**Product**
A child-sized walking humanoid robot with 23 driven joints that can appear as a royal guard in traditional costume.

**Who needs it and why**
- Palace museums, heritage sites and event firms want a guard that greets visitors, marches short paces and bows.
- Most robots go out undressed, to venues and teaching labs. A tailor makes the costume for the few that wear it.
- Volume: 5,000 robots a year.

**What it must do**
- Walk, turn, march on the spot and bow to 45°.
- Hold a crouch with the knees at a right angle, empty-handed, without a time limit.
- Carry 2 kg in each hand. Hands are for gestures and hung loads; they need not grip.
- Notice people around it and see the ground ahead of its feet.
- Talk and listen to visitors.
- Run 2 hours on a charge, at a mean draw of 210 W.

**Limits**
- Height: 1.5 m at most.
- Mass: 45 kg at most, dressed, so that two people can lift it.
- Supply: 46.8 V nominal, and never above 60 V DC.
- Dry sites, 5 to 35 °C.
- A child-size robe must follow the limbs without being caught or pinched.

**What it must fit**
- The venues' exchangeable battery pack: 46.8 V, 9 Ah, 120 x 80 x 182 mm, 2.5 kg. Staff change it without tools and without undressing the robot's legs or arms.
- A service gantry with two hooks, each up to 15 mm thick.

**Safety**
- A remote command takes the power off every joint.
- A switch on the robot disconnects everything.

---

**What the legs have to hold**

I start with the loads, because they set the motors and the motors set the body. I assume 36 kg and check that at the end.

Marching puts the robot on one leg. About 30 kg then hangs from one hip, with its centre some 0.14 m inboard: 30 x 9.81 x 0.14 = 41 N m about the hip's roll axis. Each hip bears this about half the time, so the heating equals a steady 41/√2 = 29 N m.

In the crouch, with 300 mm of shank and 336 mm from hip to knee, the knee stands 0.224 m ahead of the load line. The 31 kg above both knees asks 31 x 9.81 x 0.224 / 2 = 34 N m of each, without end.

A 45° bow tips about 20 kg with its centre 0.25 m above the hips: 35 N m, or 17 on each hip pitch. Full weight 120 mm ahead of the ankle takes 36 x 9.81 x 0.12 = 42 N m.

An arm held straight out with 2 kg has 443 mm from the shoulder's pitch axis to the palm: 8.7 N m, and about 5 more for the arm itself.

**Twenty-three joints from two diameters**

Six joints in each leg, five in each arm and one in the waist make 23. The neck stays rigid and the hands are passive, as gripping isn't asked for.

One drive size for all would be simplest, but it would have to be the knee's family. The bought motor, gears and output bearing of my large drive weigh 0.70 kg, and those of the medium one 0.30 kg. Large drives at the fourteen lighter joints would add 5.6 kg, much of it out on the arms. So I take two diameters, 84 and 58 mm, and a longer motor in four of the large ones.

| Used at | Peak / continuous, N m | Ratio |
|---|---|---|
| Hip pitch, hip yaw, waist (5) | 88 / 23 | 22.5 |
| Hip roll, knee (4) | 120 / 36 | 22.5 |
| Arms (10) | 17 / 9 | 16.1 |
| Ankles (4) | 25 / 9 | 16.1 |

The arms have the ankles' drive, which could give 25 N m there too; the controller holds it to 17, to spare the upper arm's neck.

The 23 N m drive would overheat at hip roll (29) and knee (34), so those get a stator 32 mm long instead of 20. I can't use that one everywhere: the hip pitch drives stand back to back between output faces 129 mm apart, and two long drives need 2 x 72 = 144 mm. The short ones need 120.

With gears of 94 %, the knee's peak asks 120 / 22.5 / 0.94 = 5.7 N m of a motor good for 7. Its continuous 1.7 N m equals the motor's rating, so there is no thermal reserve.

Every drive stacks alike: a crossed roller bearing at the output, a two-stage planetary set, an inner-rotor motor, then encoders and driver board under the rear cover. Two dowels carry the reaction into the link. At the knee each takes 120 / 0.075 = 1,600 N over 5 x 3.35 mm, or 95 MPa.

**The ankle needs two motors on one axis**

A medium drive on the ankle's pitch axis gives 25 N m where I need 42, and a large one would put its mass at the foot. I lay two medium drives across the shank, one above the other, with outputs on opposite sides. Each has a 34 mm crank and a rod to the heel. Moving together they pitch the foot with 50 N m. Moving oppositely they roll it with 25, where full weight at the sole's edge, 40 mm out, asks 14. Both at once, on the toe's corner, would ask about 34 N m of one drive's 25, so the controller has to keep the weight off the corners.

The joint is a steel cross on two hardened 8 mm pins in plain bushes.

**Cables, turns and a robe**

Cables outside the joints would need long loops, which catch cloth. I run them through the drives: a bore of 9 mm in the large, 7 mm in the medium. A grommet and a tie keep the twist off the plugs. The wires are fine-stranded and lie loose, with an unjacketed pair for the bus.

A cable can be wound up by hand when the power is off, and single-turn encoders wouldn't notice. Nine joints could do this, so each gets a hard stop a few degrees past its limit. The hip pitch stop takes 88 / 0.0515 = 1.7 kN. The stops are meant to hold motor torque, which has still to be worked out for their 3 and 6 mm dowels; they are no buffers for a full-speed run.

Down to the ankle rods, the limbs are closed, rounded shells. Elastic bands on the upper arm and forearm draw the sleeves along.

**Shells that carry**

Milled plates under separate skins would need much machining and more parts. At 5,000 a year I cast the frames in aluminium A380 as open half shells, and machine only seats and holes. The frames carry the load and screwed covers close them. Hip and thigh covers are cast too; the others are moulded in PC-ABS. Casting asks for draft, and for joint faces that a cutter reaches straight.

Drive housings are turned from 6061-T6 bar, since bearings, ring gear and stator need true, coaxial seats. Output flanges and rotor shafts are turned from 42CrMo4. The cranks are laser-cut C45 with a milled pilot. The battery cage and sensor bracket are folded 5052 sheet. The soles are die-cut rubber and the hands pressed rubber. Motors, gear sets, bearings, computer and sensors are bought.

**Battery, chest and head**

A pack on the back would bulge under the robe. Laid across the chest, its 182 mm fits a torso 206 mm wide, and it slides out at the left side on two rails. Its own button disconnects everything.

The power board fuses the supply at 30 A, so the controller holds the motors' sum within 1.4 kW. A full pack gives 54.6 V. Above 56.5 V a chopper burns braking energy in a 4.7 ohm resistor.

The chest also holds the computer, a fan, a speaker and four microphones. A lidar hangs under the crown and looks out through open sides. A depth camera looks 48° down from the brow.

**Building and service**

The left pelvis half takes its hip drive, the waist drive and the hub board, then closes on the right half. Each leg grows outward: link, drive, cable, cover. Torso, head, body covers, pack and arms follow, and the robe goes on last. The face comes off as one spare with its lights. Two eye bolts beside the neck, with 20 mm openings, hold the slings for the gantry's hooks.

**Check against the brief**

*Limits.* Height is met at 1,320 mm. Mass is met at about 36 kg dressed. The supply is met at 46.8 V nominal; the chopper's hold below 60 V is to be tested. The drives have shielded rotor bearings and narrow gaps but no seals, which suits dry sites only. Running at 35 °C is to be tested: I estimate 35 W of copper loss in a medium motor at its continuous torque, my tightest thermal figure.

*Motion.* Walking, turning, marching and the bow are within the torques worked out above; gait is to be tested. Standing still on one leg takes 41 N m against 36 continuous, so that pose is time-limited. The crouch isn't shown yet: 34 against 36 N m leaves 6 % on estimated masses. Its heating is to be tested, and if the knees get too hot, the controller has to shift the weight 20 mm toward the toes, which takes 3 N m off each.

*Payload.* With the elbow bent and the forearm level, 2 kg takes about 6 N m of the 9 continuous: met. At full reach it takes about 14, under the 17 that the controller allows, so only until the winding's thermistor calls a halt. The motor then loses 35 x (14 / 9)² = 85 W, which by my estimate warms its 30 g of copper by 7 K a second. So the controller draws the arm in 20 K before the halt, with nearly 3 s to do it, or the load would drop. Hung loads are met in part: the fingers curl less than 60°, so a handle slides off a hanging hand unless it is tied on. So loads hang over the upturned palm of a level forearm, where the fingers rise and stop the handle, and the controller keeps to that pose while the robot carries; the rubber's hold at 2 kg is to be tested. With both hands full, marching asks (41 + 4 x 9.81 x 0.12) / √2 = 32 N m of the hip roll's 36 continuous, and push-off 40 x 9.81 x 0.12 = 47 of the ankle's 50. That is too close to call, so the paces with loads have to be worked out and tested.

*Run time.* 421 Wh / 210 W = 2.0 h: met with a new pack, with nothing to spare. An aged pack falls short, so the mean draw has to come below 210 W; it is to be tested.

*Sensing.* Partly met. I estimate that the head leaves the lidar 58 % of its field; people in its blind sectors are missed. Distance sensors in the cheeks and the back of the head must cover these. Their windows and boards have to be worked out, and how they connect, as the computer's sockets are all taken. A headband down to 1,270 mm would hide up to 14 % of the camera's view along the top, and long tails more of the lidar's view behind. So the band ends at 1,280 mm, above the lenses at about 1,278, which look at least 48 - 29 = 19° down. Its tails end at 1,262 mm, where the lidar sees no higher than 1,251. Undressed, the view of the ground is met: the camera looks down to 48 + 29 = 77° and sees the floor from 1,275 / tan 77° = 294 mm ahead of itself, some 0.2 m ahead of the toes. In costume the camera, like the lidar ahead, looks through the clear face film, which is to be tested. Talking and listening are provided for, and to be tested in a crowd.

*Fit.* Undressed, the pack's change is met, with the left arm lifted. The eyes' 20 mm openings suit the hooks, but only some 16 mm lie between eye and neck for the tip of a 15 mm hook. So two endless slings of 6 mm cord, each for 75 kg when hitched, come with every robot, and staff hitch one into each eye. A sling is 240 mm round, of which by my estimate the hitch takes 110 and the bend about the hook 33, so it holds the hook (240 - 110 - 33) / 2 = 48 mm from the eye's ring. In costume it goes in before the robe and comes out through a slit over the shoulder, 13 mm from the ring, which leaves 48 - 13 - 7.5 = 27.5 mm between cloth and hook. The gantry is to be tested, undressed and in costume. The pack's change is missed in costume: the robe covers the pack's end, so its upper part has to come off first. The robe needs a flap for the pack under the left arm; it cuts into sash and armhole, so its cut has to be worked out and tried on. How the robe follows the limbs is to be tested.

*Safety.* The remote stop opens the drives' supply, and the pack's button cuts the rest: met undressed, and in costume in part. The robe would cover the button, so it has an opening of 36 x 24 mm there, through which a finger reaches the 14 mm button 12 mm behind the cloth. But the sleeve hides the opening, and how fast a hand finds it is to be tested; if that takes too long, a second switch has to go outside the robe. There are no brakes, so the robot sinks to the floor. A brake behind each motor needs length, and the hip pitch drives have 4.5 mm each to the middle. So the driver boards short the windings when the supply goes, to slow the fall; how well and how long that works is to be tested. The robot can still topple, and with an arm raised it then reaches 1,084 + 443 + 80 mm = 1.6 m from its toes. So posts and a cord come with every robot, and staff set them up 2 m from its path.

*Volume.* The casting and moulding processes suit 5,000 a year; nothing is costed.

Two weak spots remain. The cables twist over a short free length, and their life is untested. The upper arm frame's neck, by my estimate, would bear 123 to 154 MPa at the drives' full 25 N m against a yield of 160, and a break would drop the arm. Screw heads leave no room for a thicker wall inside, so the controller holds the arms to 17 N m: 154 x 17 / 25 = 105 MPa, a margin of 1.5 on yield. Its fatigue has to be worked out, and the neck still goes on the test bench first.

Open points, not yet in the model that follows:
- Holding up every release: distance sensors; the slings, posts and cord that come with the robot.
- Holding up only the costume: flap.

design.py (build123d, millimetres) builds the pieces and their assembly, and ends with product, the parts list, where each made piece names the folder of its shop programs. Its other words: bodies: what moves as one, the first standing still; joins: how the copies of a body hold; joints: a tree, each at 0 in the pose drawn; loops: pins that close a linkage; couples: gears, screws, belts and cables; order: each copy with the way it comes from, and how far; show: about six seconds of the product at work; slings: cloth or cord fast to two bodies; yearly: how many are made in a year; spec: the ratings, loads, sizes and flows of such a product; drives: what moves each axis; tools: tool points with their payload; balances: it walks, flies, swims or balances; harnesses: wires and cables with their ends, holds and runs, cut to length; tolerances: datums, sizes and fits that matter, by piece. Part 1 of 5:

FILE: design.py
"""Child-sized humanoid with 23 driven joints, dressed as a royal guard. It faces -y; its left side is +x."""

import math
from bisect import bisect
from collections import defaultdict, namedtuple
from functools import cache
from itertools import accumulate
from types import SimpleNamespace as Sizes

from build123d import *


LEFT, RIGHT = 1, -1
DRAFT = 1.5
LEAN = math.tan(math.radians(DRAFT))
STEP_DRAFT = 3  # of a notch's edges, along which cavity and core shut on each other
STEP_LEAN = math.tan(math.radians(STEP_DRAFT))
NOTCH_REACH = 70  # how far a notch is drawn out past its wall
STOCK = 0.3  # machining stock on die castings
LEAD_IN = 0.4
PRESS = 0.03  # interference of fits that carry torque
SEAT = 0.01  # interference of bearing seats and drive pins
PLAY = 0.04  # clearance of pilots and bonded seats
SLIP = 0.02  # clearance of dowels, f7 pins and bonded bearings
PITCH = {2: 0.4, 2.5: 0.45, 3: 0.5, 4: 0.7, 5: 0.8, 6: 1.0}
CLEAR = {2: 2.4, 2.5: 2.9, 3: 3.4, 4: 4.5, 5: 5.5, 6: 6.6}
COUNTERBORE = {3: 6, 4: 8}

# ---- Axes ----
ANKLE_ROLL_Z = 35
ANKLE_CROSS = 17.6
SHANK = 300
HIP_TILT = 10
HIP_X, HIP_OUT, HIP_DROP = 64.5, 52, 30.5
HIP_YAW_AHEAD, HIP_YAW_DOWN = 25, 124
KNEE_BACK, KNEE_DOWN, KNEE_OUT = 78, 177, 2
ANKLE_Z = ANKLE_ROLL_Z + ANKLE_CROSS
KNEE_Z = ANKLE_Z + SHANK
HIP_Z = KNEE_Z + HIP_DROP + Vector(HIP_YAW_DOWN + KNEE_DOWN, HIP_YAW_AHEAD - KNEE_BACK).rotate(Axis.Z, HIP_TILT).X
WAIST_Z = 826  # output face of the waist drive
SHOULDER_X, SHOULDER_Z, SHOULDER_TILT = 100, 1084, 16
SHOULDER_OUT, SHOULDER_DROP = 38, 14
ARM_YAW_DOWN, ARM_YAW_OUT = 103, 6
ELBOW_DOWN, ELBOW_AHEAD = 81, 16
WRIST_BELOW = 10
ARM_SPREAD, ELBOW_POSE = 13, 80
# The controller's limits. It also keeps the limbs apart: inward the shoulder roll ends at the hip (7) or, with the arm
# forward, at the torso (-11), and a leg swings out past 25 only with its arm lifted; the ranges don't say so
RANGES = {"hip pitch": (-154, 154), "hip roll": (-30, 170), "hip yaw": (-158, 158), "knee": (0, 165),
          "ankle pitch": (-50, 30), "ankle roll": (-15, 15), "waist yaw": (-155, 155),
          "shoulder pitch": (-177, 153), "shoulder roll": (-91, 129), "shoulder yaw": (-150, 150),
          "elbow": (-60, 120), "wrist roll": (-113, 113)}

# ---- Joint drives: z = 0 is the output face, the motor lies toward -z, the supply socket faces +x ----
JOINT_GAP = 1
PILOT_HEIGHT = 2
GEAR_LENGTH, PARTITION, STATOR_LENGTH, BALL_WIDTH, CIRCLIP_LAND = 14, 2, 20, 5, 2.2
KNEE_STRETCH = 12  # by how much the motor of the knees and hip rolls is longer
SLOT_MOUTH, LEAD_TAB = 1.2, 0.8
DRAW_GAP = 0.15  # left open at the clamp ring and at the carrier's cheek, so that their screws squeeze the output bearing
LID_HEIGHT, LID_WALL, LID_DOWEL = 6, 1.5, (2, 6)
LID_DOWEL_PLAY = 0.1  # takes up the scatter between the cover's drill jig and the housing's holes
DRIVER_THICK, BOARD_THICK = 1.2, 1.6
MAGNET_GAP = 1.3  # from both encoder magnets to the board: 0.4 over the chips
CODE_RING_THICK, OUTPUT_MAGNET_THICK = 2, 3
CHIP_BESIDE = 1.4  # from the rim of the output's magnet to its chip


def drive_sizes(stretch=0, **given):
    """A drive's sizes, with the levels that follow from stacking its parts. stretch: by how much its motor is longer than usual."""
    s = Sizes(stretch=stretch, stator_length=STATOR_LENGTH + stretch, **given)
    s.z_seat = -JOINT_GAP - s.plate
    s.z_roller = s.z_seat - 1.5
    s.z_clamp = s.z_roller - 1
    s.z_front = s.z_clamp - DRAW_GAP
    s.z_shoulder = s.z_roller - s.roller_width
    s.z_cheek = s.z_shoulder + s.cheek_spigot
    s.z_flange = s.z_cheek + DRAW_GAP
    s.z_gear = s.z_shoulder - 0.5
    s.z_partition = s.z_gear - GEAR_LENGTH
    s.z_stator = s.z_partition - PARTITION - 0.5
    s.z_circlip = s.z_partition - CIRCLIP_LAND
    s.z_collar = s.z_circlip - 2 * BALL_WIDTH
    s.z_hub = s.z_collar - 2.3
    s.z_tail = s.z_hub - 5
    s.z_stator_key = s.z_stator - stretch
    s.z_rear = s.z_stator - s.stator_length - 2.5
    s.z_magnet = s.z_rear + MAGNET_GAP
    s.z_parts = s.z_rear - DRIVER_THICK
    s.z_lid = s.z_rear - LID_HEIGHT
    s.rim_circle = (s.d + s.stator_d) / 2
    s.board_d = s.stator_d - 1
    return s


LARGE_SIZES = dict(name="Large", d=84, plate=4, hub=5.5, stator_d=75, rotor_d=58, slots=36, gear_d=62, sun_bore=12.5, planet_pin=8,
                   roller_bore=50, roller_d=66, roller_width=8, ball_bore=15, ball_d=24, circlip=(25.2, 1.2), shaft_bore=10.6, tube_d=10,
                   flange_d=56, pilot_d=30, spigot_d=62, out_circle=40, out_screw=5, out_length=14, pin_d=5,
                   mount_circle=75, mount_screw=4, mount_length=14, mount_count=6, cheek_d=55, cheek_spigot=3, cheek_screw=4, cheek_length=10,
                   code_ring=(41, 54), code_poles=64, magnet_d=18, board_circle=66, socket_width=20, socket_height=4.2,
                   bridge_y=22, bridge_pitch=13, switch=7, shunt_at=(0.5, 16.2), phase_y=29.5, phase_hole=2, code_circle=48.6, code_angle=270, inlet="VBUS",
                   dowel=(5, 12), solder_window=7, cans=4, cans_at=(0, 19), ceramics=20, thermistor_angle=16)
# The knee's drive is a large one with a longer motor; only its housing, stator, rotor and cable tube are its own.
LARGE, KNEE = drive_sizes(**LARGE_SIZES), drive_sizes(KNEE_STRETCH, **LARGE_SIZES)
MEDIUM = drive_sizes(name="Medium", d=58, plate=3.5, hub=4, stator_d=50, rotor_d=38, slots=24, gear_d=43, sun_bore=10.5, planet_pin=5,
                     roller_bore=35, roller_d=46, roller_width=5, ball_bore=12, ball_d=21, circlip=(22, 1), shaft_bore=8.8, tube_d=8,
                     flange_d=38, pilot_d=21, spigot_d=42, out_circle=28, out_screw=3, out_length=10, pin_d=3,
                     mount_circle=52, mount_screw=3, mount_length=12, mount_count=4, cheek_d=39, cheek_spigot=2, cheek_screw=3, cheek_length=8,
                     code_ring=(20, 34), code_poles=32, magnet_d=13, board_circle=41, socket_width=14, socket_height=3,
                     bridge_y=14.5, bridge_pitch=9, switch=4, shunt_at=(0.5, 11.2), phase_y=19, phase_hole=1.2, code_circle=27, code_angle=270, inlet="FEED",
                     dowel=(3, 12), solder_window=5, cans=1, cans_at=(-1, 11.3), ceramics=8, thermistor_angle=48)
TUBE_WALL, TUBE_START = 0.5, -3
DOG_WIDTH, DOG_HEIGHT, KEY_D, KEY_HEIGHT, KEY_PLAY = 3, 2, 5, 1, 0.1
CHEEK_LIP, FIRST_WIDTH, SECOND_WIDTH, GEAR_PLAY = 1.3, 3, 8, 0.2
RING_SCREW = Sizes(d=2, length=6, sunk=0.1)
CAN_PITCH, CAN_WINDOW = 11, 11.6  # the bridge's bulk capacitors are 10 across and 7.7 high
LEAD_PLAY, THERMISTOR_HOLE, SWITCH_HEIGHT, GAP_PAD = 0.4, 1, 1.1, 1
GROMMET_HOLE, GROMMET_D, GROMMET_LIP, GROMMET_BORES = 8, 11, 0.8, {"Grommet": 4, "Trunk grommet": 5.5}


def gear_set(name, s, module, annulus, suns, planets):
    """Two stages in one ring gear: teeth of the ring and both suns, planets in each stage."""
    return Sizes(name=name, s=s, module=module, annulus=annulus, suns=suns, planets=planets,
                 ratio=round(math.prod(1 + annulus / sun for sun in suns), 1))


# At the knee's peak torque the large set's output stage bears 600 MPa at the root and 1700 on the flank; the other stages bear less.
LARGE_GEARS = gear_set("Large", LARGE, 0.5, 112, (32, 28), (3, 4))
MEDIUM_GEARS = gear_set("Medium", MEDIUM, 0.4, 98, (38, 28), (4, 3))
# At the joint: torques in N m, speed in degrees a second.
LARGE.ratings = {"rated": 23, "peak": 88, "speed": 1830}
KNEE.ratings = {"rated": 36, "peak": 120, "speed": 1150}
MEDIUM.ratings = {"rated": 9, "peak": 17, "speed": 2120}  # in the arms: the controller stops short of the drive's 25, to spare the upper arm's neck
# Both ankle drives share the pitch one to one, and the roll on about half that lever.
ANKLE_RATINGS = {"pitch": {"rated": 18, "peak": 50}, "roll": {"rated": 9, "peak": 25}}

# ---- Links; the robe hides them ----
# An outline is a belt round discs (x, y, radius), counter-clockwise; a negative radius is a hollow.
# A row is (x, y0, y1, z0, z1, fullness, parting level). "next" is the centre of the link's other joint face.
# "more" thickens its hub and "cheeks" its side walls; "setback" ends its cover short of the flange.
# A gusset is (x0, x1, y0, y1, depth). A boss is (x, y), or (x, y, angle to the wall that it grows from).
FLANGE_DRAFT = 0.6
FRAME_DOWEL = LARGE.dowel
DOWEL_POSITION = 0.03  # diameter of the zone that each of the pelvis's dowel holes lies in
KEY_PAD = Sizes(land=1, flat=2.2, turn=9)  # metal beside a key hole, its flat toward the barrel's middle, and the flat's angle off square
STOUT = 2  # more on hubs that carry their link as a cantilever
HIP_ROLL_FACE, HIP_YAW_FACE, KNEE_FACE = 38, 138, 32
ARM_FACE, ARM_YAW_FACE, WRIST_FACE, SHOULDER_INSET = 29, 115, 122, 4
LARGE.barrel, LARGE.z_cap, LARGE.wall, LARGE.skin = 50, -70, 4, 3  # the cap leaves 1.5 over the latch of a mated Micro-Fit, which stands 10.3 high
KNEE.barrel, KNEE.z_cap, KNEE.skin = LARGE.barrel, LARGE.z_cap - KNEE_STRETCH, LARGE.skin
MEDIUM.barrel, MEDIUM.z_cap, MEDIUM.wall, MEDIUM.skin = 34, -63, 3, 2
HIP_OFFSET = Vector(0, -HIP_DROP).rotate(Axis.X, -HIP_TILT)

HIP_LINK = Sizes(s=KNEE, next=(HIP_OUT, HIP_OFFSET.Y, HIP_OFFSET.Z - HIP_ROLL_FACE), clock=-60,
                 outline=[(0, 0, LARGE.barrel), (42.5, -56.8, 8), (40.5, 6, 10)], hollow=[(0, 0, 44), (26, -49.2, 5.5), (41, -49.5, 5.5), (41, -9, 5.5)],
                 gusset=(30, 50.2, -59.3, -55.2, 15))
SHOULDER_LINK = Sizes(s=MEDIUM, next=(SHOULDER_OUT + SHOULDER_INSET, -SHOULDER_DROP, -ARM_FACE), clock=-55,
                      outline=[(0, 0, MEDIUM.barrel), (30.5, -30, 10), (30.5, 2, 10)], hollow=[(0, 0, 31), (30.5, -30, 7), (30.5, 2, 7)], gusset=None)
HIP_ROLL_LINK = Sizes(s=LARGE, next=(HIP_YAW_FACE, 0, HIP_YAW_AHEAD - HIP_ROLL_FACE), nose=(37, "dome"), rim=23, more=STOUT, wall=4.5, cheeks=2, setback=0, cable="hip roll",
                      rows=[(-37, -37, 37, -45, 31, 4, 23), (8, -38, 38, -50, 31, 4, 23), (48, -47, 47, -62, 35, 3.8, 23),
                            (72, -48.5, 48.5, -62, 37, (3, 3.5), 22), (92, -49, 49, -62, 37, (2.7, 3.3), 18),
                            (126, -49, 49, -61.5, 36, (2.1, 2.9), 9), (142, -49, 49, -61.5, 36, (2.1, 2.9), 9)],
                      tub=[(74, -30, 20), (200, -130, 20), (200, 130, 20), (74, 30, 20)], bosses=[(-26, -15), (-26, 15), (38, -30), (38, 30)])
SHOULDER_ROLL_LINK = Sizes(s=MEDIUM, next=(ARM_YAW_FACE, ARM_YAW_OUT, -ARM_FACE), nose=(28, "dome"), rim=16, more=1, wall=3, cheeks=2, setback=6.5, cable="shoulder roll",
                           rows=[(-28, -28, 28, -40, 22, 4, 16), (6, -28, 29, -48, 22, 4, 16), (38, -29, 39, -62, 22, 4, 16),
                                 (56, -30, 42, -64, 21, (3.5, 5), 14), (106, -28, 40, -63, 5, (2.1, 2.8), -16), (119, -28, 40, -63, 5, (2.1, 2.8), -16)],
                           tub=[(51.5, -13, 14), (160, -110, 14), (160, 122, 14), (51.5, 25, 14)], bosses=[(-19.5, -10, 205), (-19.5, 10, 155), (28, -18), (28, 24)])
FOREARM = Sizes(s=MEDIUM, next=(WRIST_FACE, WRIST_BELOW, -ARM_FACE), nose=(28, "dome"), rim=18, more=1, wall=3, cheeks=2.5, setback=0, cable="elbow",
                rows=[(-28, -28, 28, -40, 24, 4, 18), (6, -28, 30, -48, 24, 4, 18), (40, -26, 42, -62, 24, 4, 18),
                      (64, -24, 46, -64, 22, (3.5, 5), 15), (113, -24, 44, -63, 5, (2.1, 2.8), -16), (126, -24, 44, -63, 5, (2.1, 2.8), -16)],
                tub=[(54, 0, 16), (170, -130, 14), (170, 126, 14), (54, 26, 16)], bosses=[(-19.5, -10, 205), (-19.5, 10, 155), (28, -19.5), (28, 24)])
THIGH = Sizes(s=KNEE, next=(HIP_YAW_DOWN + KNEE_DOWN - HIP_YAW_FACE, KNEE_BACK, -KNEE_FACE - KNEE_OUT), clock=65, nose=(10, "dome"),
              rows=[(-38, 0, 30, -56, -10, 4, -34), (-6, 12, 59, -77, -3.5, 4, -34), (25, 30.5, 80, -78, -2.5, 4, -34),
                    (46, 37.8, 93, -78, -2, 4, -34), (90, 40, 113, -78, 3, 2.8, -34), (128, 35, 121, -78, 9, 2.3, -34),
                    (150, 34, 122, -78, 10, 2.1, -34), (167, 34, 122, -78, 10, 2.1, -34)],
              bosses=[(70, 45, 270), (132, 41, 270), (132, 115, 90)], barrel=49.5, wall=6, neck=6.5,
              ribs=[[(13, 44.5, 1.5), (15, 80, 1.5)], [(32, 36, 2.5), (58, 106, 2.5)], [(52, 104, 2.5), (90, 34, 2.5)],
                    [(138, 38, 2), (161, 42.5, 2)], [(138, 118, 2), (161, 113.5, 2)],
                    [(49, 85, 3), (46, 88, 3)], [(-6, 47, 3), (-8, 52, 3)]])  # the last two blunt the core's edges at the first diagonal and at the barrel
UPPER_ARM = Sizes(s=MEDIUM, next=(ARM_YAW_DOWN + ELBOW_DOWN - ARM_YAW_FACE, -ELBOW_AHEAD, -ARM_FACE), clock=-25, nose=(8, "dome"),
                  rows=[(-14, -24, -2, -50, -12, 3, -29), (10, -37, 4, -61, -7, (2.5, 4), -29), (34, -40, 6, -61, -6, (2.5, 4), -29),
                        (58, -38, 6, -51, -7, 2.1, -29), (73, -38, 6, -51, -7, 2.1, -29)], bosses=[],
                  barrel=MEDIUM.barrel, wall=MEDIUM.wall, neck=4.5, ribs=[])
PELVIS = Sizes(s=LARGE, next=(WAIST_Z - HIP_Z, 0, -HIP_X), clock=50, nose=(45, "dome"), barrel=49,
               rows=[(-64, -60, 60, -104.5, -24.5, 2.6, -HIP_X), (0, -63, 63, -110.5, -18.5, 2.6, -HIP_X), (58, -66, 66, -119.5, -9.5, 2.6, -HIP_X),
                     (95, -57, 57, -117.5, -11.5, 2.3, -HIP_X), (126, -50, 50, -114.5, -14.5, 2.1, -HIP_X), (142, -50, 50, -114.5, -14.5, 2.1, -HIP_X)],
               bosses=[(-39, -38, 220), (-39, 38, 140), (100, -50, 270), (100, 50, 90)],
               dowels=[(8, -57, 270), (8, 57, 90)], board=(58, 0, -28))
HUB_BOARD = Sizes(size=(30, 88), holes=[(0, -40), (0, 40)])

# ---- End stops; the robe hides them ----
# Where a cable runs through a joint whose links would pass each other, a lug on the turning link meets a shoulder or a dowel
# of the other link a few degrees past each of the controller's limits.
# A block is (x0, x1, y0, y1, z0, z1) from the centre of the drive's output face: x runs along its axis into the turning link, z along the casting's pull.
STOP_CORNER, STOP_EDGE = 1, 0.5
HIP_LUG_WIDTH = 16
HIP_SHOULDER = Sizes(radii=(40, 56), thick=7, root=-16, past=4)  # one for each face of that lug; past: degrees beyond the controller's limit
HIP_LINK.lug = [(-7.5, 13, -54.5, -48.5, 0, HIP_LUG_WIDTH)]
THIGH.lug = [(-2, 6.5, -51.5, -40, 0, 10.5), (-2, 6.5, -51.5, -44.5, 0, -10.5)]
SHOULDER_LINK.lug = [(3.5, 9, 20, 43, 0, 16), (-2.4, 6, 37, 43, 0, 7.5)]
UPPER_ARM.lug = [(-2, 3.5, -26.6, -19, 0, 7.5), (-2, 3.5, -26.6, -22.4, 0, -7.5)]
THIGH.faced, UPPER_ARM.faced = 108, 56  # diameter to which the flange is faced, with its lug
WAIST_LUG = [(*outline, 0, k * 12.5) for outline in ((-8, 26, 52.5, 58.5), (12, 20, 48, 55)) for k in (1, -1)]  # the lug and its root
WAIST_SHOULDER = [(-8.3, -1.3, -7.5, 7.5, 47, 58.5)]
ARM_SHOULDER = [(-6, 2.8, -43, -37, 0, 7.5)]
THIGH_DOWEL = Sizes(size=(6, 20), radius=49, sunk=13, faced=110, boss=[(-19, 2, -7, 7, -46, -53.8)])  # it hangs from the hip roll link's floor, in a hole reamed under size
ARM_DOWEL = (MEDIUM.dowel[0], 16)  # the rear dowel of a shoulder yaw drive is longer, and stands out of its link; it is pressed in with retaining compound

# ---- Shank: x runs down from the knee, y backward, z outward from its middle ----
SHIN_HALF, FORK_HALF, FORK_DEPTH, SHANK_STEP, KNEE_CLEAR = 21, 13.65, 24, 123, 51.5
ANKLE_DRIVES = [(89, -6, -1), (159, -15.5, 1)]  # x, y and the side of the output
SHIN_OUTLINE = [(*ANKLE_DRIVES[0][:2], 38), (*ANKLE_DRIVES[1][:2], 36), (SHANK, 0, 11), (235, 213, -200)]
KNEE_PAD, KNEE_TOP, KNEE_RIB_TOP = (0, 0, 33), KNEE_FACE + LARGE.hub + STOUT, 50
KNEE_RIBS = [[(-8, 26, 2.5), (68, 25.5, 2.5)], [(-8, -26, 2.5), (70, -35.5, 2.5)], [(20, 11, 2.5), (56, 9, 2.5)], [(20, -13, 2.5), (56, -22, 2.5)]]
SHANK_BOSSES = [(129, -43), (129, 15), (212, -13), (264, -4)]
SHANK_DOWELS = [(199, -27), (251, -6)]
CALF_SCREWS = {1: [(-24, 13), (236, -9)], -1: [(124, -24), (236, -9)]}
CALF_ROWS = [(-38, -38, 38, -49, 58, (5, 4), 0), (10, -42, 38, -49, 58, (5, 4), 0), (55, -50, 40, -49, 58, (5, 4.5), 0), (92, -53, 46, -49, 54, (5, 4.5), 0),
             (160, -57.5, 45, -46, 48, 4, 0), (190, -54, 44, -42, 45, 4, 0), (222, -43.5, 45, -38, 38, 3.8, 0), (248, -33, 47, -34, 34, 3.8, 0)]
CALF_NOSE = (38, "z")
CALF_SCOOP = [(-60, -60, 5), (22, -60, 5), (KNEE_CLEAR - 5, -22, 5), (KNEE_CLEAR - 5, 22, 5), (22, 60, 5), (-60, 60, 5)]
LEVER_BACK, LEVER_UP, HEEL_BALL = 34, 5, 19  # the cranks equal the heel's lever
CRANK_RADIUS, CRANK_THICK = math.hypot(LEVER_BACK, LEVER_UP), 6
BALL_D, BALL_HALF, ROD_D, ROD_BAR, ROD_END_REACH, ROD_THREAD, WASHER = 11, 5.5, 5, 6, 24, 10, 1
PITCH_PIN, ROLL_PIN, NUT_HEIGHT = 40, 32, 2.7
PIN_GROOVE, PIN_HEAD, SET_SCREW = (6.6, 4.2), (10, 2), (4, 5)  # diameter and length of each
CROSS_WIDE, CROSS_DEEP, ANKLE_PIN, BUSH_D = 25, 16, 8, 10
BUSH_FLANGE, ROLL_END_PLAY = 1, 0.3
UPRIGHT_X = CROSS_DEEP / 2 + BUSH_FLANGE + ROLL_END_PLAY / 2  # the thrust faces of the foot's uprights
UPRIGHT_TOP, HEEL_POST_TOP = ANKLE_ROLL_Z + 8.5, ANKLE_Z + LEVER_UP + 5

# ---- Foot: x runs forward from the ankle ----
SOLE_THICK = 4
SOLE_OUTLINE = [(-34, 0, 35), (106, -3, 37), (106, 3, 37)]
FOOT_OUTLINE = [(-34, 0, 29), (100, -1, 32), (100, 1, 32)]
SHOE_ROWS = [(-67, -33, 33, 0, 48, 3.5, 4), (-20, -34, 34, 0, 51, 4, 4), (28, -36, 36, 0, 51, 3.5, 4),
             (62, -37, 37, 0, 42, 3, 4), (98, -39, 39, 0, 34, 3, 4), (142, -38, 38, 0, 32, 3, 4)]
SHOE_ENDS = dict(start=(32, "z"), end=(36, "dome"))
SHOE_MOUTH = [(-36, -16, 12), (24.5, -22, 5), (24.5, 22, 5), (-36, 16, 12)]
SHOE_WELT, SHOE_APRON, TOE_CAP, SHOE_GROOVE = 8, [(30, 0, 18), (106, 0, 26.5)], 116, (1.4, 0.6)
SHOE_SEAM, SHOE_PAD, SHOE_GRIP, SHOE_WALL, SOLE_HOLE = -20, 22, 3.5, 2.2, 7
SHOE_SCREWS, HEEL_SCREWS = [(64, -14), (64, 14), (92, 0)], [(-53.5, -11), (-53.5, 11)]

# ---- Torso: x runs up from the waist, z forward ----
TORSO_OUTLINE = [(25.5, -30, 24), (80, -72, 24), (220.5, -79, 24), (278, -62.5, 24), (278, 62.5, 24), (220.5, 79, 24), (80, 72, 24), (25.5, 30, 24)]
TORSO_FRONT, TORSO_BACK, TORSO_EDGE, TORSO_WALL, TORSO_TOP = 55, 72, 20, 4, 303.5
TORSO_HOLLOW = [(27, -29, 24), (80, -69.5, 24), *TORSO_OUTLINE[2:-1], (27, 29, 24)]  # the wall grows toward the waist and under the battery's slot
SLOT_CORNER, SLOT_PLAY = 11, 0.8  # radius at the lower corner of that slot, and the least room that it leaves the battery
WAIST_GUSSET = Sizes(depth=33, start=12, end=56)  # the floor and both walls run on behind the parting, and carry the whole waist disc
TORSO_BOSSES = [(64, -80.5, 232), (64, 80.5, 128), (210, -95, 270), (210, 95, 90), (295, -48, 0), (295, 48, 0)]
CHEST_ROWS = [(x, -half, half, 0, top, 3.5, TORSO_FRONT) for x, half, top in
              ((46, 30, 60), (66, 50, 67), (95, 66, 71), (190, 78, 75), (245, 72, 73), (266, 63, 68.5), (284, 46, 60))]
CHEST_ENDS = (50, 280)
CHEST_SCREWS = [(72, -32), (72, 32), (258, -45), (258, 45)]
BATTERY, BATTERY_AT = (120, 182, 80), (139, -8, -20)
CAGE_THICK, CAGE_Z, CAGE_LENGTH, RAIL_Z, RAIL_DEPTH, RAIL_PLAY = 1.5, 23, 168, -18, 9, 0.5
CAGE_SCREWS = [(x, y) for x in (92, 186) for y in (-76, 76)]
LATCH_Y, LATCH_WINDOW, LATCH_PLAY = -72, (10, 16), 0.4
SOCKET_AT, SOCKET, SOCKET_HOLE = (120, 73), (36, 20, 14), 17
BRAKE_RESISTOR = Sizes(size=(28, 13, 14), at=(47, -25, TORSO_FRONT - TORSO_WALL), holes=[(-9.15, -9.9), (9.15, 9.9)], foot=2.5, switch=(15, 7, 3.6))
LIFTING_EYE = Sizes(at=(301, 50, 17), thread=6, length=13, pad=9, collar=(20, 6), bore=20, outside=36)
POWER_BOARD = Sizes(size=(76, 124), at=(108, 0, 45), holes=[(x, y) for x in (-24, 18) for y in (-57, 57)])
COMPUTER = Sizes(size=(60, 90, 17), at=(222, 0, 48), holes=[(x, y) for x in (-25, 25) for y in (-40, 40)])
FAN_AT, SPEAKER_AT, MICROPHONES_AT, CHEST_WINDOW = (108, 0), (222, -24), (222, 24), (168, 0)
NECK_D, NECK_HEIGHT, NECK_CIRCLE, NECK_BORE = 62, 56, 45, 32

# ---- Head: x runs up from the chin, z forward ----
CHIN_Z = 1172
HEAD_ROWS = [(0, -37, 37, -42, 92, 3, 0), (34, -49, 49, -60, 100, (3, 2.6), 0), (64, -55, 55, -76, 104, (3.5, 2.6), 0),
             (98, -54, 54, -79, 92, (4.5, 3), 0), (112, -53, 53, -79, 80, (5, 3), 0), (149, -51, 51, -76, 71, (4.5, 3.2), 0)]
HEAD_ENDS = dict(start=(15, "dome"), end=(24, "dome"))
HEAD_WALL, CROWN, FACE_AHEAD, FACE_TILT = 2, 148, 71, 7.5
HEAD_BOSSES = [(128, -46.5, 270), (128, 46.5, 90)]
CROWN_VENTS = Sizes(count=5, pitch=8, width=3, length=24)  # the lidar's warm air leaves here
RIM_LINE = [(100, 47), (66, 46), (35, 37.5), (15, 22), (8, 0)]  # half of the face light, on the face
RIM_D, RIM_HEIGHT, BROW_X, BROW, BROW_STEM = 5, 3, 83, (11, 74), 3.5
FILAMENT = Sizes(d=1.8, length=210, pin=0.5, hole=0.7, groove=2)
FACE_OPENING = [(38, 0, 25), (44, -12, 22), (70, -37, 5), (70, 37, 5), (44, 12, 22)]
LIDAR_AT, LIDAR_SIDE, LIDAR_HOLES = (116, 0, -2), 65, (36, 48)
LIDAR_SOCKET = Sizes(d=12, bore=9, length=9, level=14.3)  # it faces the spine, and takes an angled plug
CAMERA_AT, CAMERA, CAMERA_TILT, CAMERA_HOLES = (112, 0, 55), (25, 90, 25), 48, 45
CAMERA_EYES = (-32.5, -11.5, 17.5, 32.5)  # depth imager, projector, depth imager, colour imager
CAMERA_WINDOW, CAMERA_PROUD = (93, 115), 2  # its face stands out of the brow's underside, so that the head is clear of its 87 x 58 degrees
BRACKET_THICK, BRACKET_BEND, BRACKET_BACK, BRACKET_SIDE, BRACKET_GRIP = 3, 4, -64, 0, 3
BRACKET_SCREWS = [(103, k * y, z) for y, z in ((22, BRACKET_BACK), (42, BRACKET_SIDE)) for k in (-1, 1)]
BRACKET_WIDTH, BRACKET_WINGS, BRACKET_TAB, WING_END, PLUG_GAP = 66, 96, 14, 35, 22
SENSOR_WASHER = (3.2, 7, 0.5)  # ISO 7089 M3
CLINCH_HOLE, CLINCH_SHANK, CLINCH_HEAD = 4.2, 1.4, 1.5
LIDAR_THREAD, CAMERA_THREAD = 5, 3  # as deep as their makers allow
SIDE_WINDOW, CHEEK_Z, SPINE, SPINE_RIB = (35, 87), 47, 36, (25, 85, -53)  # the lidar's view, between the cheeks and a ribbed spine
LAMP_BOARD = Sizes(size=(16, 96.6), x=BROW_X, holes=[], thick=1.0)

# ---- Wrist and hand: x runs to the fingertips, z out of the back of the hand, the thumb lies toward -y ----
WRIST_D, WRIST_LENGTH, WRIST_BORE, CUFF = 45, 78, 38, 24
PALM_ROWS = [(-CUFF, -18.9, 18.9, -18.9, 18.9, 2, 0), (6, -18.9, 18.9, -18.9, 18.9, 2, 0), (30, -32, 31, -17, 17, 2.6, 0), (52, -37, 37, -17, 14, 3, 0), (78, -37, 37, -16, 10, 3, -4)]
KNUCKLES = [(66, -3), (94, -15), (111, -33), (120, -47)]
FINGERS = [(-27, 8.7, 0.7), (-9, 8.7, 1), (9, 8.5, 0.8), (27, 8, 0.4)]  # y, radius at the root, share of the last bone
THUMB = [(24, -22, -4, 12), (52, -43, -17, 10), (76, -47, -33, 8)]

# ---- Wiring: the points that each cable is led over, in the coordinates of its link ----
CABLE_WAYS = {"hip pitch": [(44, -30, -33), (35, -37, -30), (25, -41, -35)],
              "hip roll": [(2, 0, 10), (14, 0, 16), (28, 0, 15)],
              "hip yaw": [(140, 78, -35), (90, 74, -45), (46, 58, -47), (26, 47, -49)],
              "knee": [(2, 0, 43), (14, -1, 49), (24, -3, 47)],
              "upper crank": [(91, -6, -34), (103, -8, -40), (120, -13, -35)],
              "shoulder pitch": [(37, -14, -29), (30, -21, -27), (22, -28, -32)],
              "shoulder roll": [(2, 0, 7), (12, 1, 12)],
              "shoulder yaw": [(58, -16, -28), (44, -16, -25), (33, -15, -30)],
              "elbow": [(2, 0, 7), (12, 1, 12)],
              "hub feed": [],
              "waist feed": [(60, 12, -66), (62, 34, -80), (72, 48, -74)],
              "front hip feed": [(60, 28, -60), (54, 38, -66), (40, 43, -61)],
              "rear hip feed": [(60, -26, -66), (58, -28, -88), (52, -42, -90), (40, -44, -76)],
              "trunk": [(20, 0, 38), (20, 0, 18), (14, 0, 2)],
              "arm feed": [(170, -50, 38), (196, -53, 33), (207, -53, 20), (208, -53, 7)],
              "fan leads": [(155, 22, 42), (163, 16, 50), (155, 11, 59)],
              "chest leads": [(178, -22, 42), (172, -21, 52), (181, -20, 60)],
              "battery leads": [(42, 40, 34), (40, 50, 22), (54, 62, 24), (76, 67, 32), (104, 68, 38)],
              "battery data": [(60, 60, 40), (68, 76, 36), (92, 84, 33), (112, 82, 34)],
              "brake leads": [(46, -47, 38), (30, -42, 34), (23, -31, 40)],
              "thermal switch leads": [(71, -31, 28), (64, -26, 32)],
              "computer feed": [],
              "lidar to neck": [(-75, -15, 32), (-48, -8, -2)], "lidar to spine": [(24, -8, -36)], "lidar in head": [],
              "camera to neck": [(-60, 0, 30), (-46, 2, 7)], "camera to spine": [(24, 8, -38)],
              "camera to lidar": [(62, 8, -59), (78, 14, -47), (87, 33, -34)], "camera in head": [(88, 34, 27), (88, 18, 36)],
              "lamp leads": [(-75, 15, 32), (-48, 10, 0), (-20, 14, -14), (5, 0, 14), (22, -12, 26), (30, -30, 46), (50, -42, 48), (68, -40, 42)]}
CUT_LENGTHS = {"hip pitch": 111, "hip roll": 127, "hip yaw": 224, "knee": 117, "upper crank": 125, "shoulder pitch": 95, "shoulder roll": 95,
               "shoulder yaw": 110, "elbow": 95, "hub feed": 35, "waist feed": 95, "front hip feed": 80, "rear hip feed": 115, "trunk": 130, "arm feed": 105,
               "computer feed": 44, "fan leads": 70, "chest leads": 70, "battery leads": 135, "battery data": 95, "brake leads": 65, "lamp leads": 255,
               "thermal switch leads": 38, "lidar to neck": 120, "lidar to spine": 75, "lidar in head": 55,
               "camera to neck": 110, "camera to spine": 65, "camera to lidar": 105, "camera in head": 90}
# A joint's cable runs from the outlet socket to the grommet, over its cut length to its strain relief, and over this tail to its plug.
LARGE.outlet_length = KNEE.outlet_length = MEDIUM.outlet_length = 14
TAIL_LENGTHS = {"hip pitch": 24, "hip roll": 50, "hip yaw": 24, "knee": 40, "shoulder pitch": 22, "shoulder roll": 42, "shoulder yaw": 22, "elbow": 50, "trunk": 31}
BUS_WAYS, TRUNK_WAYS = 5, 7  # pins in each of a plug's two rows
BUS_PAIR = "AWG26 PTFE flex twisted pair"  # RS-485: two wires laid up at 15 mm a turn, without a jacket
HUB_BUSES = {"LEFT_LEG": "4", "RIGHT_LEG": "5", "WAIST": ""}  # each leg has a bus of its own; the waist is on the trunk's
LARGE.fuse, MEDIUM.fuse = 15, 10  # amps of the fuse ahead of such a drive
KNEE.fuse = LARGE.fuse
FUSES = {"VBUS": 30, "LEFT_LEG": LARGE.fuse, "RIGHT_LEG": LARGE.fuse, "WAIST": 10, "LEFT_ARM": MEDIUM.fuse, "RIGHT_ARM": MEDIUM.fuse, "LOGIC": 2,
         "BRAKE_FEED": 5}
TIE_LIFT, TIE_MOUNT, TIE_FLAT_DEPTH, TIE_FLAT_LENGTH = 2, (10, 10, 3.2), 0.5, 12
# Tie mounts on the links; in the other links the mount sits on the flat of the drive's housing.
TIE_MOUNTS = {"hip roll": (45, 0, LARGE.hub + HIP_ROLL_LINK.more), "knee": (35, -4, KNEE_TOP), "trunk": (34, 0, TORSO_FRONT - TORSO_WALL),
              "shoulder roll": (32, 4, MEDIUM.hub + SHOULDER_ROLL_LINK.more), "elbow": (33, 6, MEDIUM.hub + FOREARM.more)}
TIED_ON_HOUSING = ("hip roll", "knee", "shoulder roll", "elbow")
HEAD_TAPES = {"lidar": {"neck": (0, -16, -19), "spine": (44, -2, -62.5)}, "camera": {"neck": (0, 12, -22), "spine": (44, 6, -62.5), "lidar": (88, 34.5, 0)}}
TAPED_ON = {"neck": ("Neck-1", (1, 0, 0)), "spine": ("Head back shell-1", (1, 0, -0.6)), "lidar": ("Lidar-1", (0, 0, 1))}  # and the way that a cable lies there
# The computer's sockets: plug, edge, y and the mouth's width and height.
COMPUTER_SOCKETS = {"supply": ("JST XH 4", -1, 0, (12.6, 6)), "speaker": ("JST PH 2", -1, -22, (6.1, 4.8)), "microphones": ("JST GH 4", -1, 22, (6.5, 4.5)),
                    "lidar": ("JST GH 6", 1, -18, (9.1, 4.5)), "camera": ("USB-C", 1, 0, (8.4, 2.6)), "lamps": ("JST GH 2", 1, 18, (4.1, 4.5))}
COMPUTER_SOCKET_Z, SOCKET_DEPTH, CAMERA_SOCKET = -8, 7, (-CAMERA[0] / 2, -30, 6)

# ---- Costume, in the robot's coordinates. A hoop is (z, middle x, half width, front y, back y, fullness, pleat depth) ----
CLOTH = 1.5
BODICE_HOOPS = [(862, 0, 112, -77, 77, 3.6, 0), (905, 0, 111, -77, 79, 4.5, 0), (950, 0, 111, -78, 82, 5, 0), (1000, 0, 115, -80, 82, 5, 0),
                (1050, 0, 116, -78, 81, 5, 0), (1095, 0, 114, -69.2, 77.5, 4.5, 0), (1124, 0, 106, -60, 71, 3.8, 0), (1141, 0, 82, -54, 64, 3, 0),
                (1162, 0, 64, -48, 61, 2.5, 0), (1182, 0, 56, -44, 60, 2.5, 0), (1203, 0, 52, -42, 60, 2.6, 0)]
SKIRT_HOOPS = [(254, 0, 211, -148, 165, 3.4, 9), (475, 0, 197, -147, 138, 3.4, 8), (668, 0, 178, -136, 112, 3.3, 8), (758, 0, 157, -115, 97, 3.1, 7),
               (825, 0, 131, -92, 85, 3.2, 5), BODICE_HOOPS[0]]
PLEATS = 18
SLEEVE_HOOPS = [(665, 292, 90, -126, 26, 2.3, 0), (740, 262, 86, -118, 38, 2.3, 0), (820, 226, 84, -104, 52, 2.3, 0), (900, 195, 79, -88, 62, 2.3, 0),
                (1000, 160, 68, -73, 66, 2.4, 0), (1070, 140, 60, -64, 62, 2.6, 0), (1105, 130, 51, -57, 55, 2.7, 0),
                (1126, 121, 38, -45, 44, 2.5, 0), (1136, 113, 22, -24, 24, 2.2, 0)]
CUFF_EDGE, SLEEVE_SEAM = Pos(276, 0, 712) * Rot(0, -23, 0), Pos(200, 0, 944) * Rot(0, -20, 0)
ARMPIT_Z, SLEEVE_SIDE, SLEEVE_BAND, ARM_BAND = 985, 118, 12, 8
WRIST_TAPE, ARM_TAPE = (0.55, 1.5, 19.55, 0), (0.25, 0.8, 47.35, 32)  # ease, thickness, length and droop
SLEEVE_KNOTS = [(157, -84.3, 924, -12), (203, -79.4, 941, 13), (254, -18, 952, 85)]  # x, y, z and the way each faces
# (x0, x1, y0, y1, z0, z1): a slit over each shoulder for the slings, and the way to the pack's button
ROBE_OPENINGS = [(53, 72, -25, 15, 1160, 1163), (-72, -53, -25, 15, 1160, 1163), (95, 125, 2, 38, 953, 977)]
NECKLINE = [(0, 1108), (21, 1158), (47, 1184), (54, 1210), (-54, 1210), (-47, 1184), (-21, 1158)]
COLLAR_EDGE = [(6, 1043), (62, 1179), (90, 1179), (90, 1210), (-90, 1210), (-90, 1179), (-60, 1179), (-46, 1134), (-15, 1066), (-21, 1052)]
LAPEL_EDGE = [(-20, 968), (24, 1000), (62, 1070), (88, 1144), (88, 1210), (-88, 1210), (-88, 1144), (-72, 1085), (-37, 1017), (-22, 1052), (-21, 1052), (-50, 980)]
SASH_Z = (865, 947)
SASH_TAIL = [(946, -61, 21), (864, -64, 18), (825, -65, 17), (790, -66, 16), (758, -66, 15), (712, -67, 13), (668, -68, 12), (590, -69, 10), (475, -70, 7),
             (383, -70, 3), (350, -70, -19), (333, -33, -29)]
POUCH_STRAP = [(946, 90, 102), (864, 86, 101), (825, 87, 104), (790, 87, 106), (758, 88, 109), (712, 89, 111), (668, 90, 113), (620, 91, 115), (570, 92, 117)]
STRAP_KNOT = (94, 861, 38)  # x, z and the way it faces
POUCH_PLACE = Pos(108, -151.5, 497) * Rot(0, 0, 12)
POUCH_ROWS = [(0, -33, 33, -12, 12, 2.4, 0), (45, -35, 35, -13, 13, 2.4, 0), (70, -15, 15, -9, 9, 2, 0), (88, -23, 23, -12, 12, 2, 0)]
POUCH_RIBBONS = [[(0, 72), (-34, 66), (-37, 56), (-12, 58), (-26, 12), (-15, 8)], [(-4, 72), (8, 54), (26, 48), (36, 14), (46, 20), (40, 56)]]
TIE_AT = (-48, -83, 969)
TIE_RIBBONS = [[(0, 10), (-24, 8), (-42, -8), (-32, -26), (-2, -14)], [(-6, 0), (14, -42), (25, -109), (41, -102), (33, -62), (51, -47), (22, -2), (2, 11)]]
HEADBAND_HOOPS = [(1280, 0, 55.15, -79.4, 81.05, (5.44, 3.06), 0), (1292, 0, 54.4, -78.5, 80.6, (5.2, 3.1), 0), (1306, 0, 51.5, -72, 75, (4.5, 3), 0),
                  (1315, 0, 46, -63, 66, (4, 3), 0)]
HEADBAND_TAILS = [[(4, 1293), (-34, 1288), (-58, 1273), (-50, 1263), (4, 1284)],
                  [(-4, 1284), (46, 1262), (60, 1275), (30, 1290), (-4, 1293)]]  # they end above the lidar's view
FILM_HOOPS = [(1178, 0, 46, -76, 40, 5, 0), (1210, 0, 57, -74, 50, 6, 0), (1245, 0, 58, -76, 66, 7, 0), HEADBAND_HOOPS[0]]
WRAP_HOOPS = [(86, 0, 38, -33, 50, 3, 0), (104, 0, 42, -40, 50, 3, 0), (135, 0, 45, -50, 49, 3.2, 0), (165, -1.5, 45.35, -56, 45.5, 4, 0)]
WRAP_BAND_Z = (90, 103)


# ======== Modelling aids ========

# A drilled hole from the point "at" along a direction. tap: depth of thread; sink: diameter of the countersink.
Drilled = namedtuple("Drilled", "at along d depth tap sink ream", defaults=(0, 0, False))
UP, DOWN = Vector(0, 0, 1), Vector(0, 0, -1)


def point(place, x=0.0, y=0.0, z=0.0):
    return (place * Pos(x, y, z)).position


def way(place, x=0.0, y=0.0, z=1.0):
    return (point(place, x, y, z) - place.position).normalized()


def circle_of(diameter, count, start=0.0, z=0.0):
    return [Vector(diameter / 2, 0, z).rotate(Axis.Z, start + 360 * k / count) for k in range(count)]


def tapped(at, along, size, length):
    """A blind thread, drilled three pitches deeper."""
    return Drilled(Vector(at), Vector(along), size, length + 3 * PITCH[size], tap=length)

def tapped_through(at, along, size, thickness):
    return tapped(at, along, size, thickness + 2 * PITCH[size])


def dowel_hole(at, along, dowel, play=0.0):
    """Reamed for one half of a dowel (diameter, length)."""
    return Drilled(Vector(at), Vector(along), dowel[0] + play, dowel[1] / 2 + 1.5, sink=dowel[0] + LEAD_IN, ream=True)


def moved(place, holes):
    return [h._replace(at=point(place, *h.at), along=way(place, *h.along)) for h in holes]


def section_of(points, plane=Plane.XZ):
    """A closed polygon as a sketch; on Plane.XZ its points are (radius, z)."""
    with BuildSketch(plane) as sketch:
        with BuildLine():
            Polyline(*points, close=True)
        make_face()
    return sketch.sketch


def turned(points):
    with BuildPart() as part:
        revolve(section_of(points), Axis.Z)
    return part.part


def ring(bore, outside, z0, z1, edge=0.0):
    with BuildPart() as part:
        with BuildSketch(Plane.XY.offset(min(z0, z1))):
            Circle(outside / 2)
            if bore:
                Circle(bore / 2, mode=Mode.SUBTRACT)
        extrude(amount=abs(z1 - z0))
        if edge:
            chamfer(part.edges().filter_by(GeomType.CIRCLE), edge)
    return part.part


@cache
def drill_shape(d, depth, tap, sink):
    r = (d - PITCH[d]) / 2 if tap else d / 2
    mouth = [(sink / 2, 0), (d / 2, (sink - d) / 2)] if sink else [(d / 2, 0)]
    thread = [(d / 2, tap), (r, tap)] if tap else []
    return turned([(0, 0), *mouth, *thread, (r, depth), (0, depth + r / math.tan(math.radians(59)))])


def drill(holes):
    """Cuts the holes out of the part being built."""
    add([Plane(h.at, z_dir=h.along) * drill_shape(h.d, h.depth, h.tap, h.sink) for h in holes], mode=Mode.SUBTRACT, clean=False)


def loft_section(x, y0, y1, z0, z1, n, mid, slope, side):
    """The outline across X at x: y0 to y1 wide at height mid, z0 to z1 high. n: 2 an ellipse, 3 full, 6 nearly square; (above, below) if they differ. Both halves lean in from mid by slope, the draft."""
    y, half, edges = (y0 + y1) / 2, (y1 - y0) / 2, []
    for high, power in zip((z1 - mid, z0 - mid), n if isinstance(n, tuple) else (n, n)):
        if abs(high) < 1e-6:
            edges.append(Edge.make_line((x, y1, mid), (x, y0, mid)))
            continue
        lean = min(slope * abs(high), 0.6 * half)
        turns = [k * math.pi / 400 for k in range(401)]
        rise = [abs(math.sin(t)) ** (2 / power) if 0 < k < 400 else 0 for k, t in enumerate(turns)]
        fine = [Vector(x, y + (half - lean * r) * math.copysign(abs(math.cos(t)) ** (2 / power), math.cos(t)), mid + high * r) for t, r in zip(turns, rise)]
        run = [0, *accumulate((b - a).length for a, b in zip(fine, fine[1:]))]
        spots = [(bisect(run, s := run[-1] * k / 12) - 1, s) for k in range(1, 12)]
        points = [fine[0], *(fine[i] + (fine[i + 1] - fine[i]) * ((s - run[i]) / (run[i + 1] - run[i])) for i, s in spots), fine[-1]]
        ways = [Vector(0, -lean, way * high).normalized() * (run[-1] / 12) for way in (1, -1)]
        edges.append(Edge.make_spline(points, ways, parameters=list(range(13)), scale=False))
    return Wire([edges[side < 0], Edge.make_line((x, y0, mid), (x, y1, mid))] if side else edges)


def rounded(s, depth, how):
    """Rows that close the end s over depth: a "dome", a barrel about "y" or "z" (which narrows at its tip, for draft), or "flat" with an edge of that radius."""
    x, y0, y1, z0, z1, n, mid = s
    y, out = (y0 + y1) / 2, []
    for f in (0.12, 0.2, 0.3, 0.4, 0.5, 0.6, 0.7, 0.8, 0.87, 0.93, 0.97, 0.99, 1):
        fy, fz = {"dome": (f, f), "y": (1, f), "z": (f, 1 - (1 - f) ** 4 * 1.3), "flat": (1, 1)}[how]
        edge = abs(depth) * (1 - f) * (how == "flat")
        out.append((x + depth * (1 - math.sqrt(1 - f * f)), y + (y0 - y) * fy + edge, y + (y1 - y) * fy - edge, mid + (z0 - mid) * fz + edge, mid + (z1 - mid) * fz - edge, n, mid))
    return out


def even(rows, count=0):
    """Rows at even steps, on curves that pass through the given ones and never overshoot them: a loft through uneven sections bulges."""
    flat = [(*r[:5], *(r[5] if isinstance(r[5], tuple) else (r[5], r[5])), r[6]) for r in rows]
    steps = [math.hypot(b[0] - a[0], max(abs(v - u) for u, v in zip(a[1:5], b[1:5]))) for a, b in zip(flat, flat[1:])]
    rates = [[(v - u) / h for u, v in zip(a, b)] for a, b, h in zip(flat, flat[1:], steps)]
    slopes = [rates[0], *([2 * p * q / (p + q) if p * q > 0 else 0 for p, q in zip(a, b)] for a, b in zip(rates, rates[1:])), rates[-1]]
    out, count = [], count or min(max(round(sum(steps) / 15), 20), 40)
    for i in range(count):
        s, k = i * sum(steps) / (count - 1), 0
        while k < len(steps) - 1 and s > steps[k]:
            s, k = s - steps[k], k + 1
        t, h = s / steps[k], steps[k]
        r = [(1 + 2 * t) * (1 - t) ** 2 * a + t * (1 - t) ** 2 * h * p + t * t * (3 - 2 * t) * b + t * t * (t - 1) * h * q for a, b, p, q in zip(flat[k], flat[k + 1], slopes[k], slopes[k + 1])]
        out.append((*r[:5], (r[5], r[6]), r[7]))
    return out


def laid(rows, wall, start, end, past):
    rows = [(*r[:5], r[5] if len(r) > 5 else 2.5, r[6] if len(r) > 6 else (r[3] + r[4]) / 2) for r in rows]
    if wall:
        slope = lambda k, i: (rows[min(k + 1, len(rows) - 1)][i] - rows[max(k - 1, 0)][i]) / (rows[min(k + 1, len(rows) - 1)][0] - rows[max(k - 1, 0)][0])
        rows = [(r[0], *(r[i] + wall * math.hypot(1, slope(k, i)) * (1 if i % 2 else -1) for i in range(1, 5)), *r[5:]) for k, r in enumerate(rows)]
    for way, how in ((1, start), (-1, end)):
        first, rest = (rows[0], rows[1:]) if way > 0 else (rows[-1], rows[-2::-1])
        first = (first[0] + way * (wall if how else -past * bool(wall)), *first[1:])
        rows = ((rounded(first, way * max(how[0] - wall, 1), how[1]) if how else [first]) + rest)[::way]
    return even(rows)


def body(rows, wall=0.0, start=None, end=None, side=0, past=1.0, draft=1.5, at=Plane.XY):
    """A smooth solid along X through rows (x, y0, y1, z0, z1, n, mid); n and mid may be left off; mid = z0 (a flat bottom) is for solid bodies with square or dome ends only.
    start, end: (depth, "dome", "y", "z" or "flat") closes that end inside the first or last x, round or with an edge radius, and the next row lies further in than depth; None cuts it square and leaves it open.
    With wall: the room inside, which runs past an open end. side: 1 or -1 gives only what lies above or below mid; a room then reaches 1 past it, so that a half shell is the one less the other. at: where X, Y and Z lie."""
    rows = [(*r[:6], r[6] - side * bool(wall)) for r in laid(rows, wall, start, end, past)]
    near = [(rows[max(k - 1, 0)], rows[min(k + 1, len(rows) - 1)]) for k in range(len(rows))]
    steep = [min(math.hypot(1, max(abs(b[1] - a[1]), abs(b[2] - a[2])) / (b[0] - a[0])), 4) for a, b in near]
    return Solid.make_loft([at * loft_section(*r, math.tan(math.radians(draft)) * s, side) for r, s in zip(rows, steep)])


def belt(discs, inset=0.0):
    """The outline of a belt round discs, as a sketch."""
    centres, radii = [Vector(x, y) for x, y, _ in discs], [r - inset for _, _, r in discs]
    normals = []
    for k in range(len(discs)):
        span = centres[k] - centres[k - 1]
        normals.append(math.atan2(span.Y, span.X) - math.acos((radii[k - 1] - radii[k]) / span.length))
    spot = lambda k, angle: centres[k] + Vector(math.cos(angle), math.sin(angle)) * radii[k]
    with BuildSketch() as sketch:
        with BuildLine():
            for k, (enter, leave) in enumerate(zip(normals, normals[1:] + normals[:1])):
                sweep_angle = (leave - enter) % math.copysign(math.tau, radii[k])
                Line(spot(k - 1, enter), spot(k, enter))
                ThreePointArc(spot(k, enter), spot(k, enter + sweep_angle / 2), spot(k, leave))
        make_face()
    return sketch.sketch


def puck(discs, z0, z1, edge=0.0, inset=0.0, draft=DRAFT):
    """An outline drawn from z0 to z1 with draft; its far edge is rounded."""
    with BuildPart() as part:
        extrude(belt(discs, inset), amount=abs(z1 - z0), taper=draft)
        if edge:
            fillet(part.faces().sort_by(Axis.Z)[-1].edges(), edge)
    return Pos(0, 0, z0) * (part.part if z1 > z0 else part.part.mirror(Plane.XY))


def oblong(x0, x1, y0, y1, r):
    return [(x0 + r, y0 + r, r), (x1 - r, y0 + r, r), (x1 - r, y1 - r, r), (x0 + r, y1 - r, r)]


def peg(x, y, d, z0, z1, lean=LEAN):
    """A round boss or core pin: d across at its tip z0, widening with draft to z1."""
    return Solid.make_cone(d / 2, d / 2 + lean * abs(z1 - z0), abs(z1 - z0), Plane((x, y, z0), z_dir=(0, 0, z1 - z0)))


def lug(spot, d, z0, z1):
    """A peg at the spot (x, y); with an angle as third value it is drawn out that way, into the wall."""
    x, y, *angle = spot
    if not angle:
        return peg(x, y, d, z0, z1)
    return Pos(x, y) * Rot(0, 0, *angle) * puck([(0, 0, d / 2), (20, 0, d / 2)], z1, z0, inset=-LEAN * abs(z1 - z0))


def pilot_boss(spot, z0, z1, depth):
    """A boss with the pilot hole for a 2.9 tapping screw."""
    return peg(*spot[:2], 5.8, z0, z1, 0.6 * LEAN) - peg(*spot[:2], 2.45, z0, z0 + depth, -0.6 * LEAN)


def rod(place, d, z0, z1):
    return Solid.make_cylinder(d / 2, abs(z1 - z0), Plane(place * Pos(0, 0, min(z0, z1)) * Rot(0, 0, 70)))


def slab(z0, z1):
    return Solid.make_box(900, 900, abs(z1 - z0), Plane((-450, -450, min(z0, z1))))


def well(spot, screw, floor, bottom, top):
    """The recess for a screw's head, with the hole for its shank."""
    return lug(spot, 2 * screw + 0.5, floor, top) + peg(*spot[:2], CLEAR[screw], bottom, floor, 0.7 * LEAN)


def levelled(spots, z):
    return [Vector(*spot[:2], z) for spot in spots]


def past_face(place, level, toward, reach):
    """All that lies past a flange's cast face: the face has stock, and draft both ways from the parting (the place's XZ plane)."""
    slope = math.tan(math.radians(FLANGE_DRAFT))
    ridge = level + toward * (STOCK + slope * reach)
    points = [(0, ridge), (150, ridge - toward * slope * 150), (150, level + toward * 400), (-150, level + toward * 400), (-150, ridge - toward * slope * 150)]
    with BuildPart() as part:
        extrude(section_of(points, Plane.YZ), amount=200, both=True)
    return place * part.part


# A moulded piece is its outer body less its room. parting: a level, or (x, z) points; side: where the cavity lies.
# steps: the notches in its rim and its open ends, drawn out past the wall; the parting follows their edges.
Form = namedtuple("Form", "outer room parting side steps", defaults=((),))
# A joint face, milled from the place's +z side: faced, bored through if it has a bore, and faced from behind if back_d is given.
Seat = namedtuple("Seat", "place thick bore face_d back_d")
FLIP = Rot(180, 0, 0)
FACING = 3  # room that the cutters clear over a seat


def behind_flange(seat, side):
    """All that lies behind a flange's cast back, which has stock and leans toward the core."""
    slope = math.tan(math.radians(FLANGE_DRAFT))
    return Plane(point(seat.place, 0, 0, -seat.thick - STOCK - slope * seat.face_d / 2), z_dir=-way(seat.place) - UP * side * slope) * slab(0, 400)


def cast_flange(seat, d, side=1):
    """The disc that carries a seat which stands square to the parting."""
    return rod(seat.place, d, -seat.thick - 2, 2) - past_face(seat.place, 0, 1, seat.face_d / 2) - behind_flange(seat, side)


def flange_root(seat, d, past=2):
    """Carries a flange's back down to the floor of its shell, so that the core draws. past: how far it starts beyond the parting."""
    axis = way(seat.place)
    web = puck(oblong(-seat.thick - 4, 2, -d / 2 - 0.5, d / 2 + 0.5, 1), 60, -past, inset=-LEAN * (60 + past))
    return Pos(seat.place.position) * Rot(0, 0, math.degrees(math.atan2(axis.Y, axis.X))) * web - behind_flange(seat, 1)


def past_end(x, z, toward):
    """All that lies past x, with draft both ways from the parting at z."""
    return past_face(Plane((x, 0, z), x_dir=(0, 1, 0), z_dir=(toward, 0, 0)).location, -STOCK, 1, 0)


def drive_seat(place, s, across=0):
    """Where a drive's clamp ring bears. across: the diameter to face outside, if the seat is a flange."""
    if across:
        return Seat(place * Pos(0, 0, -JOINT_GAP), s.plate, s.spigot_d, across, s.d + 1)
    return Seat(place * Pos(0, 0, s.z_seat) * FLIP, s.plate, s.spigot_d, s.d + 1, 0)


def output_seat(place, s, across=0, more=0):
    """Where a link bears on an output flange."""
    return Seat(place * FLIP, s.hub + more, s.pilot_d, across or s.flange_d + 1, s.out_circle + 1.5 * s.out_screw + 1.5 if across else 0)


def drive_holes(place, s):
    return moved(place, [Drilled(p, DOWN, CLEAR[s.mount_screw], s.plate + 0.5, sink=2.24 * s.mount_screw) for p in mount_spots(s, -JOINT_GAP)]
                 + [Drilled(p, DOWN, s.dowel[0] + SLIP, s.plate + 1.5, ream=True) for p in torque_dowel_spots(s, -JOINT_GAP)])


def output_holes(place, s, more=0):
    return moved(place, [Drilled(p, UP, CLEAR[s.out_screw], s.hub + more + 1.5) for p in output_spots(s, 0)]
                 + [Drilled(p, UP, s.pin_d, s.hub + more + 2, ream=True) for p in pin_spots(s, 0)])


def cast(form):
    """Puts the moulding into the part being built."""
    add(form.outer, clean=False)
    if form.room:
        add(form.room, mode=Mode.SUBTRACT, clean=False)


def mill(seats):
    for seat in seats:
        r, back = seat.bore / 2, -seat.thick
        behind = [(r, back), (seat.back_d / 2, back), (seat.back_d / 2, back - FACING), (0, back - FACING)] if seat.back_d else [(r, back - 1.6), (0, back - 1.6)]
        bore = [(r + 0.3, 0), (r, -0.3), *behind] if seat.bore else [(0, 0)]
        cutter = turned([(0, FACING), (seat.face_d / 2, FACING), (seat.face_d / 2, 0), *bore])
        add(seat.place * Rot(0, 0, 70) * cutter, mode=Mode.SUBTRACT, clean=False)


# A casting or moulding with what is machined on it afterwards.
Casting = namedtuple("Casting", "form seats holes", defaults=((), ()))


def finished(casting):
    with BuildPart() as part:
        cast(casting.form)
        mill(casting.seats)
        if casting.holes:
            drill(casting.holes)
    return part.part


def other_hand(piece, plane=Plane.XZ):
    with BuildPart() as part:
        mirror(piece, about=plane)
    return part.part


# ======== Joint drives ========

def mount_spots(s, z):
    return circle_of(s.mount_circle, s.mount_count, 180 / s.mount_count, z)


def torque_dowel_spots(s, z):
    """Two dowels take the reaction torque from the housing through the clamp ring into the link: at the peak they bear on it with 95 MPa (medium 50)."""
    return circle_of(s.mount_circle, 2, 0, z)


def ring_screw_spots(s, z):
    return circle_of(s.mount_circle, 2, 360 / s.mount_count, z)


def output_spots(s, z):
    return circle_of(s.out_circle, 6, 0, z)


def pin_spots(s, z):
    return circle_of(s.out_circle, 2, 90, z)


def cheek_spots(s, z):
    return circle_of(s.out_circle, 2, 30, z) + circle_of(s.out_circle, 2, 150, z)


def cheek_head_level(s):
    """The cheek's screws end 0.1 inside it."""
    return s.z_shoulder - CHEEK_LIP + 0.1 + s.cheek_length


def gear_key_spots(s, z):
    return circle_of(s.gear_d + 2 * KEY_HEIGHT - KEY_D, s.mount_count, 0, z)


def stator_key_spots(s, z):
    return circle_of(s.stator_d + 2 * KEY_HEIGHT - KEY_D, 1, 180, z)


def lid_spots(s, z):
    return circle_of(s.rim_circle, 2, 90, z)


def cap_spots(s, z):
    return circle_of(s.rim_circle, 4, 45, z)


def lid_dowel_spots(s, z):
    """Off the middle, so that the cover fits one way only."""
    return [Vector(s.rim_circle / 2, 0, z).rotate(Axis.Z, k * 112.5) for k in (1, -1)]


def board_spots(s, z):
    """A screw at each end of the bridge, and one opposite."""
    return circle_of(s.board_circle, 3, 90, z)


def stator_leads(s):
    """(x, y, hole in the board) of the three phases and the winding's thermistor."""
    thermistor = [Vector(x, s.phase_y + 2).rotate(Axis.Z, s.thermistor_angle) for x in (-1.6, 1.6)]
    return [(k * s.bridge_pitch, -s.phase_y, s.phase_hole) for k in (-1, 0, 1)] + [(p.X, p.Y, THERMISTOR_HOLE) for p in thermistor]
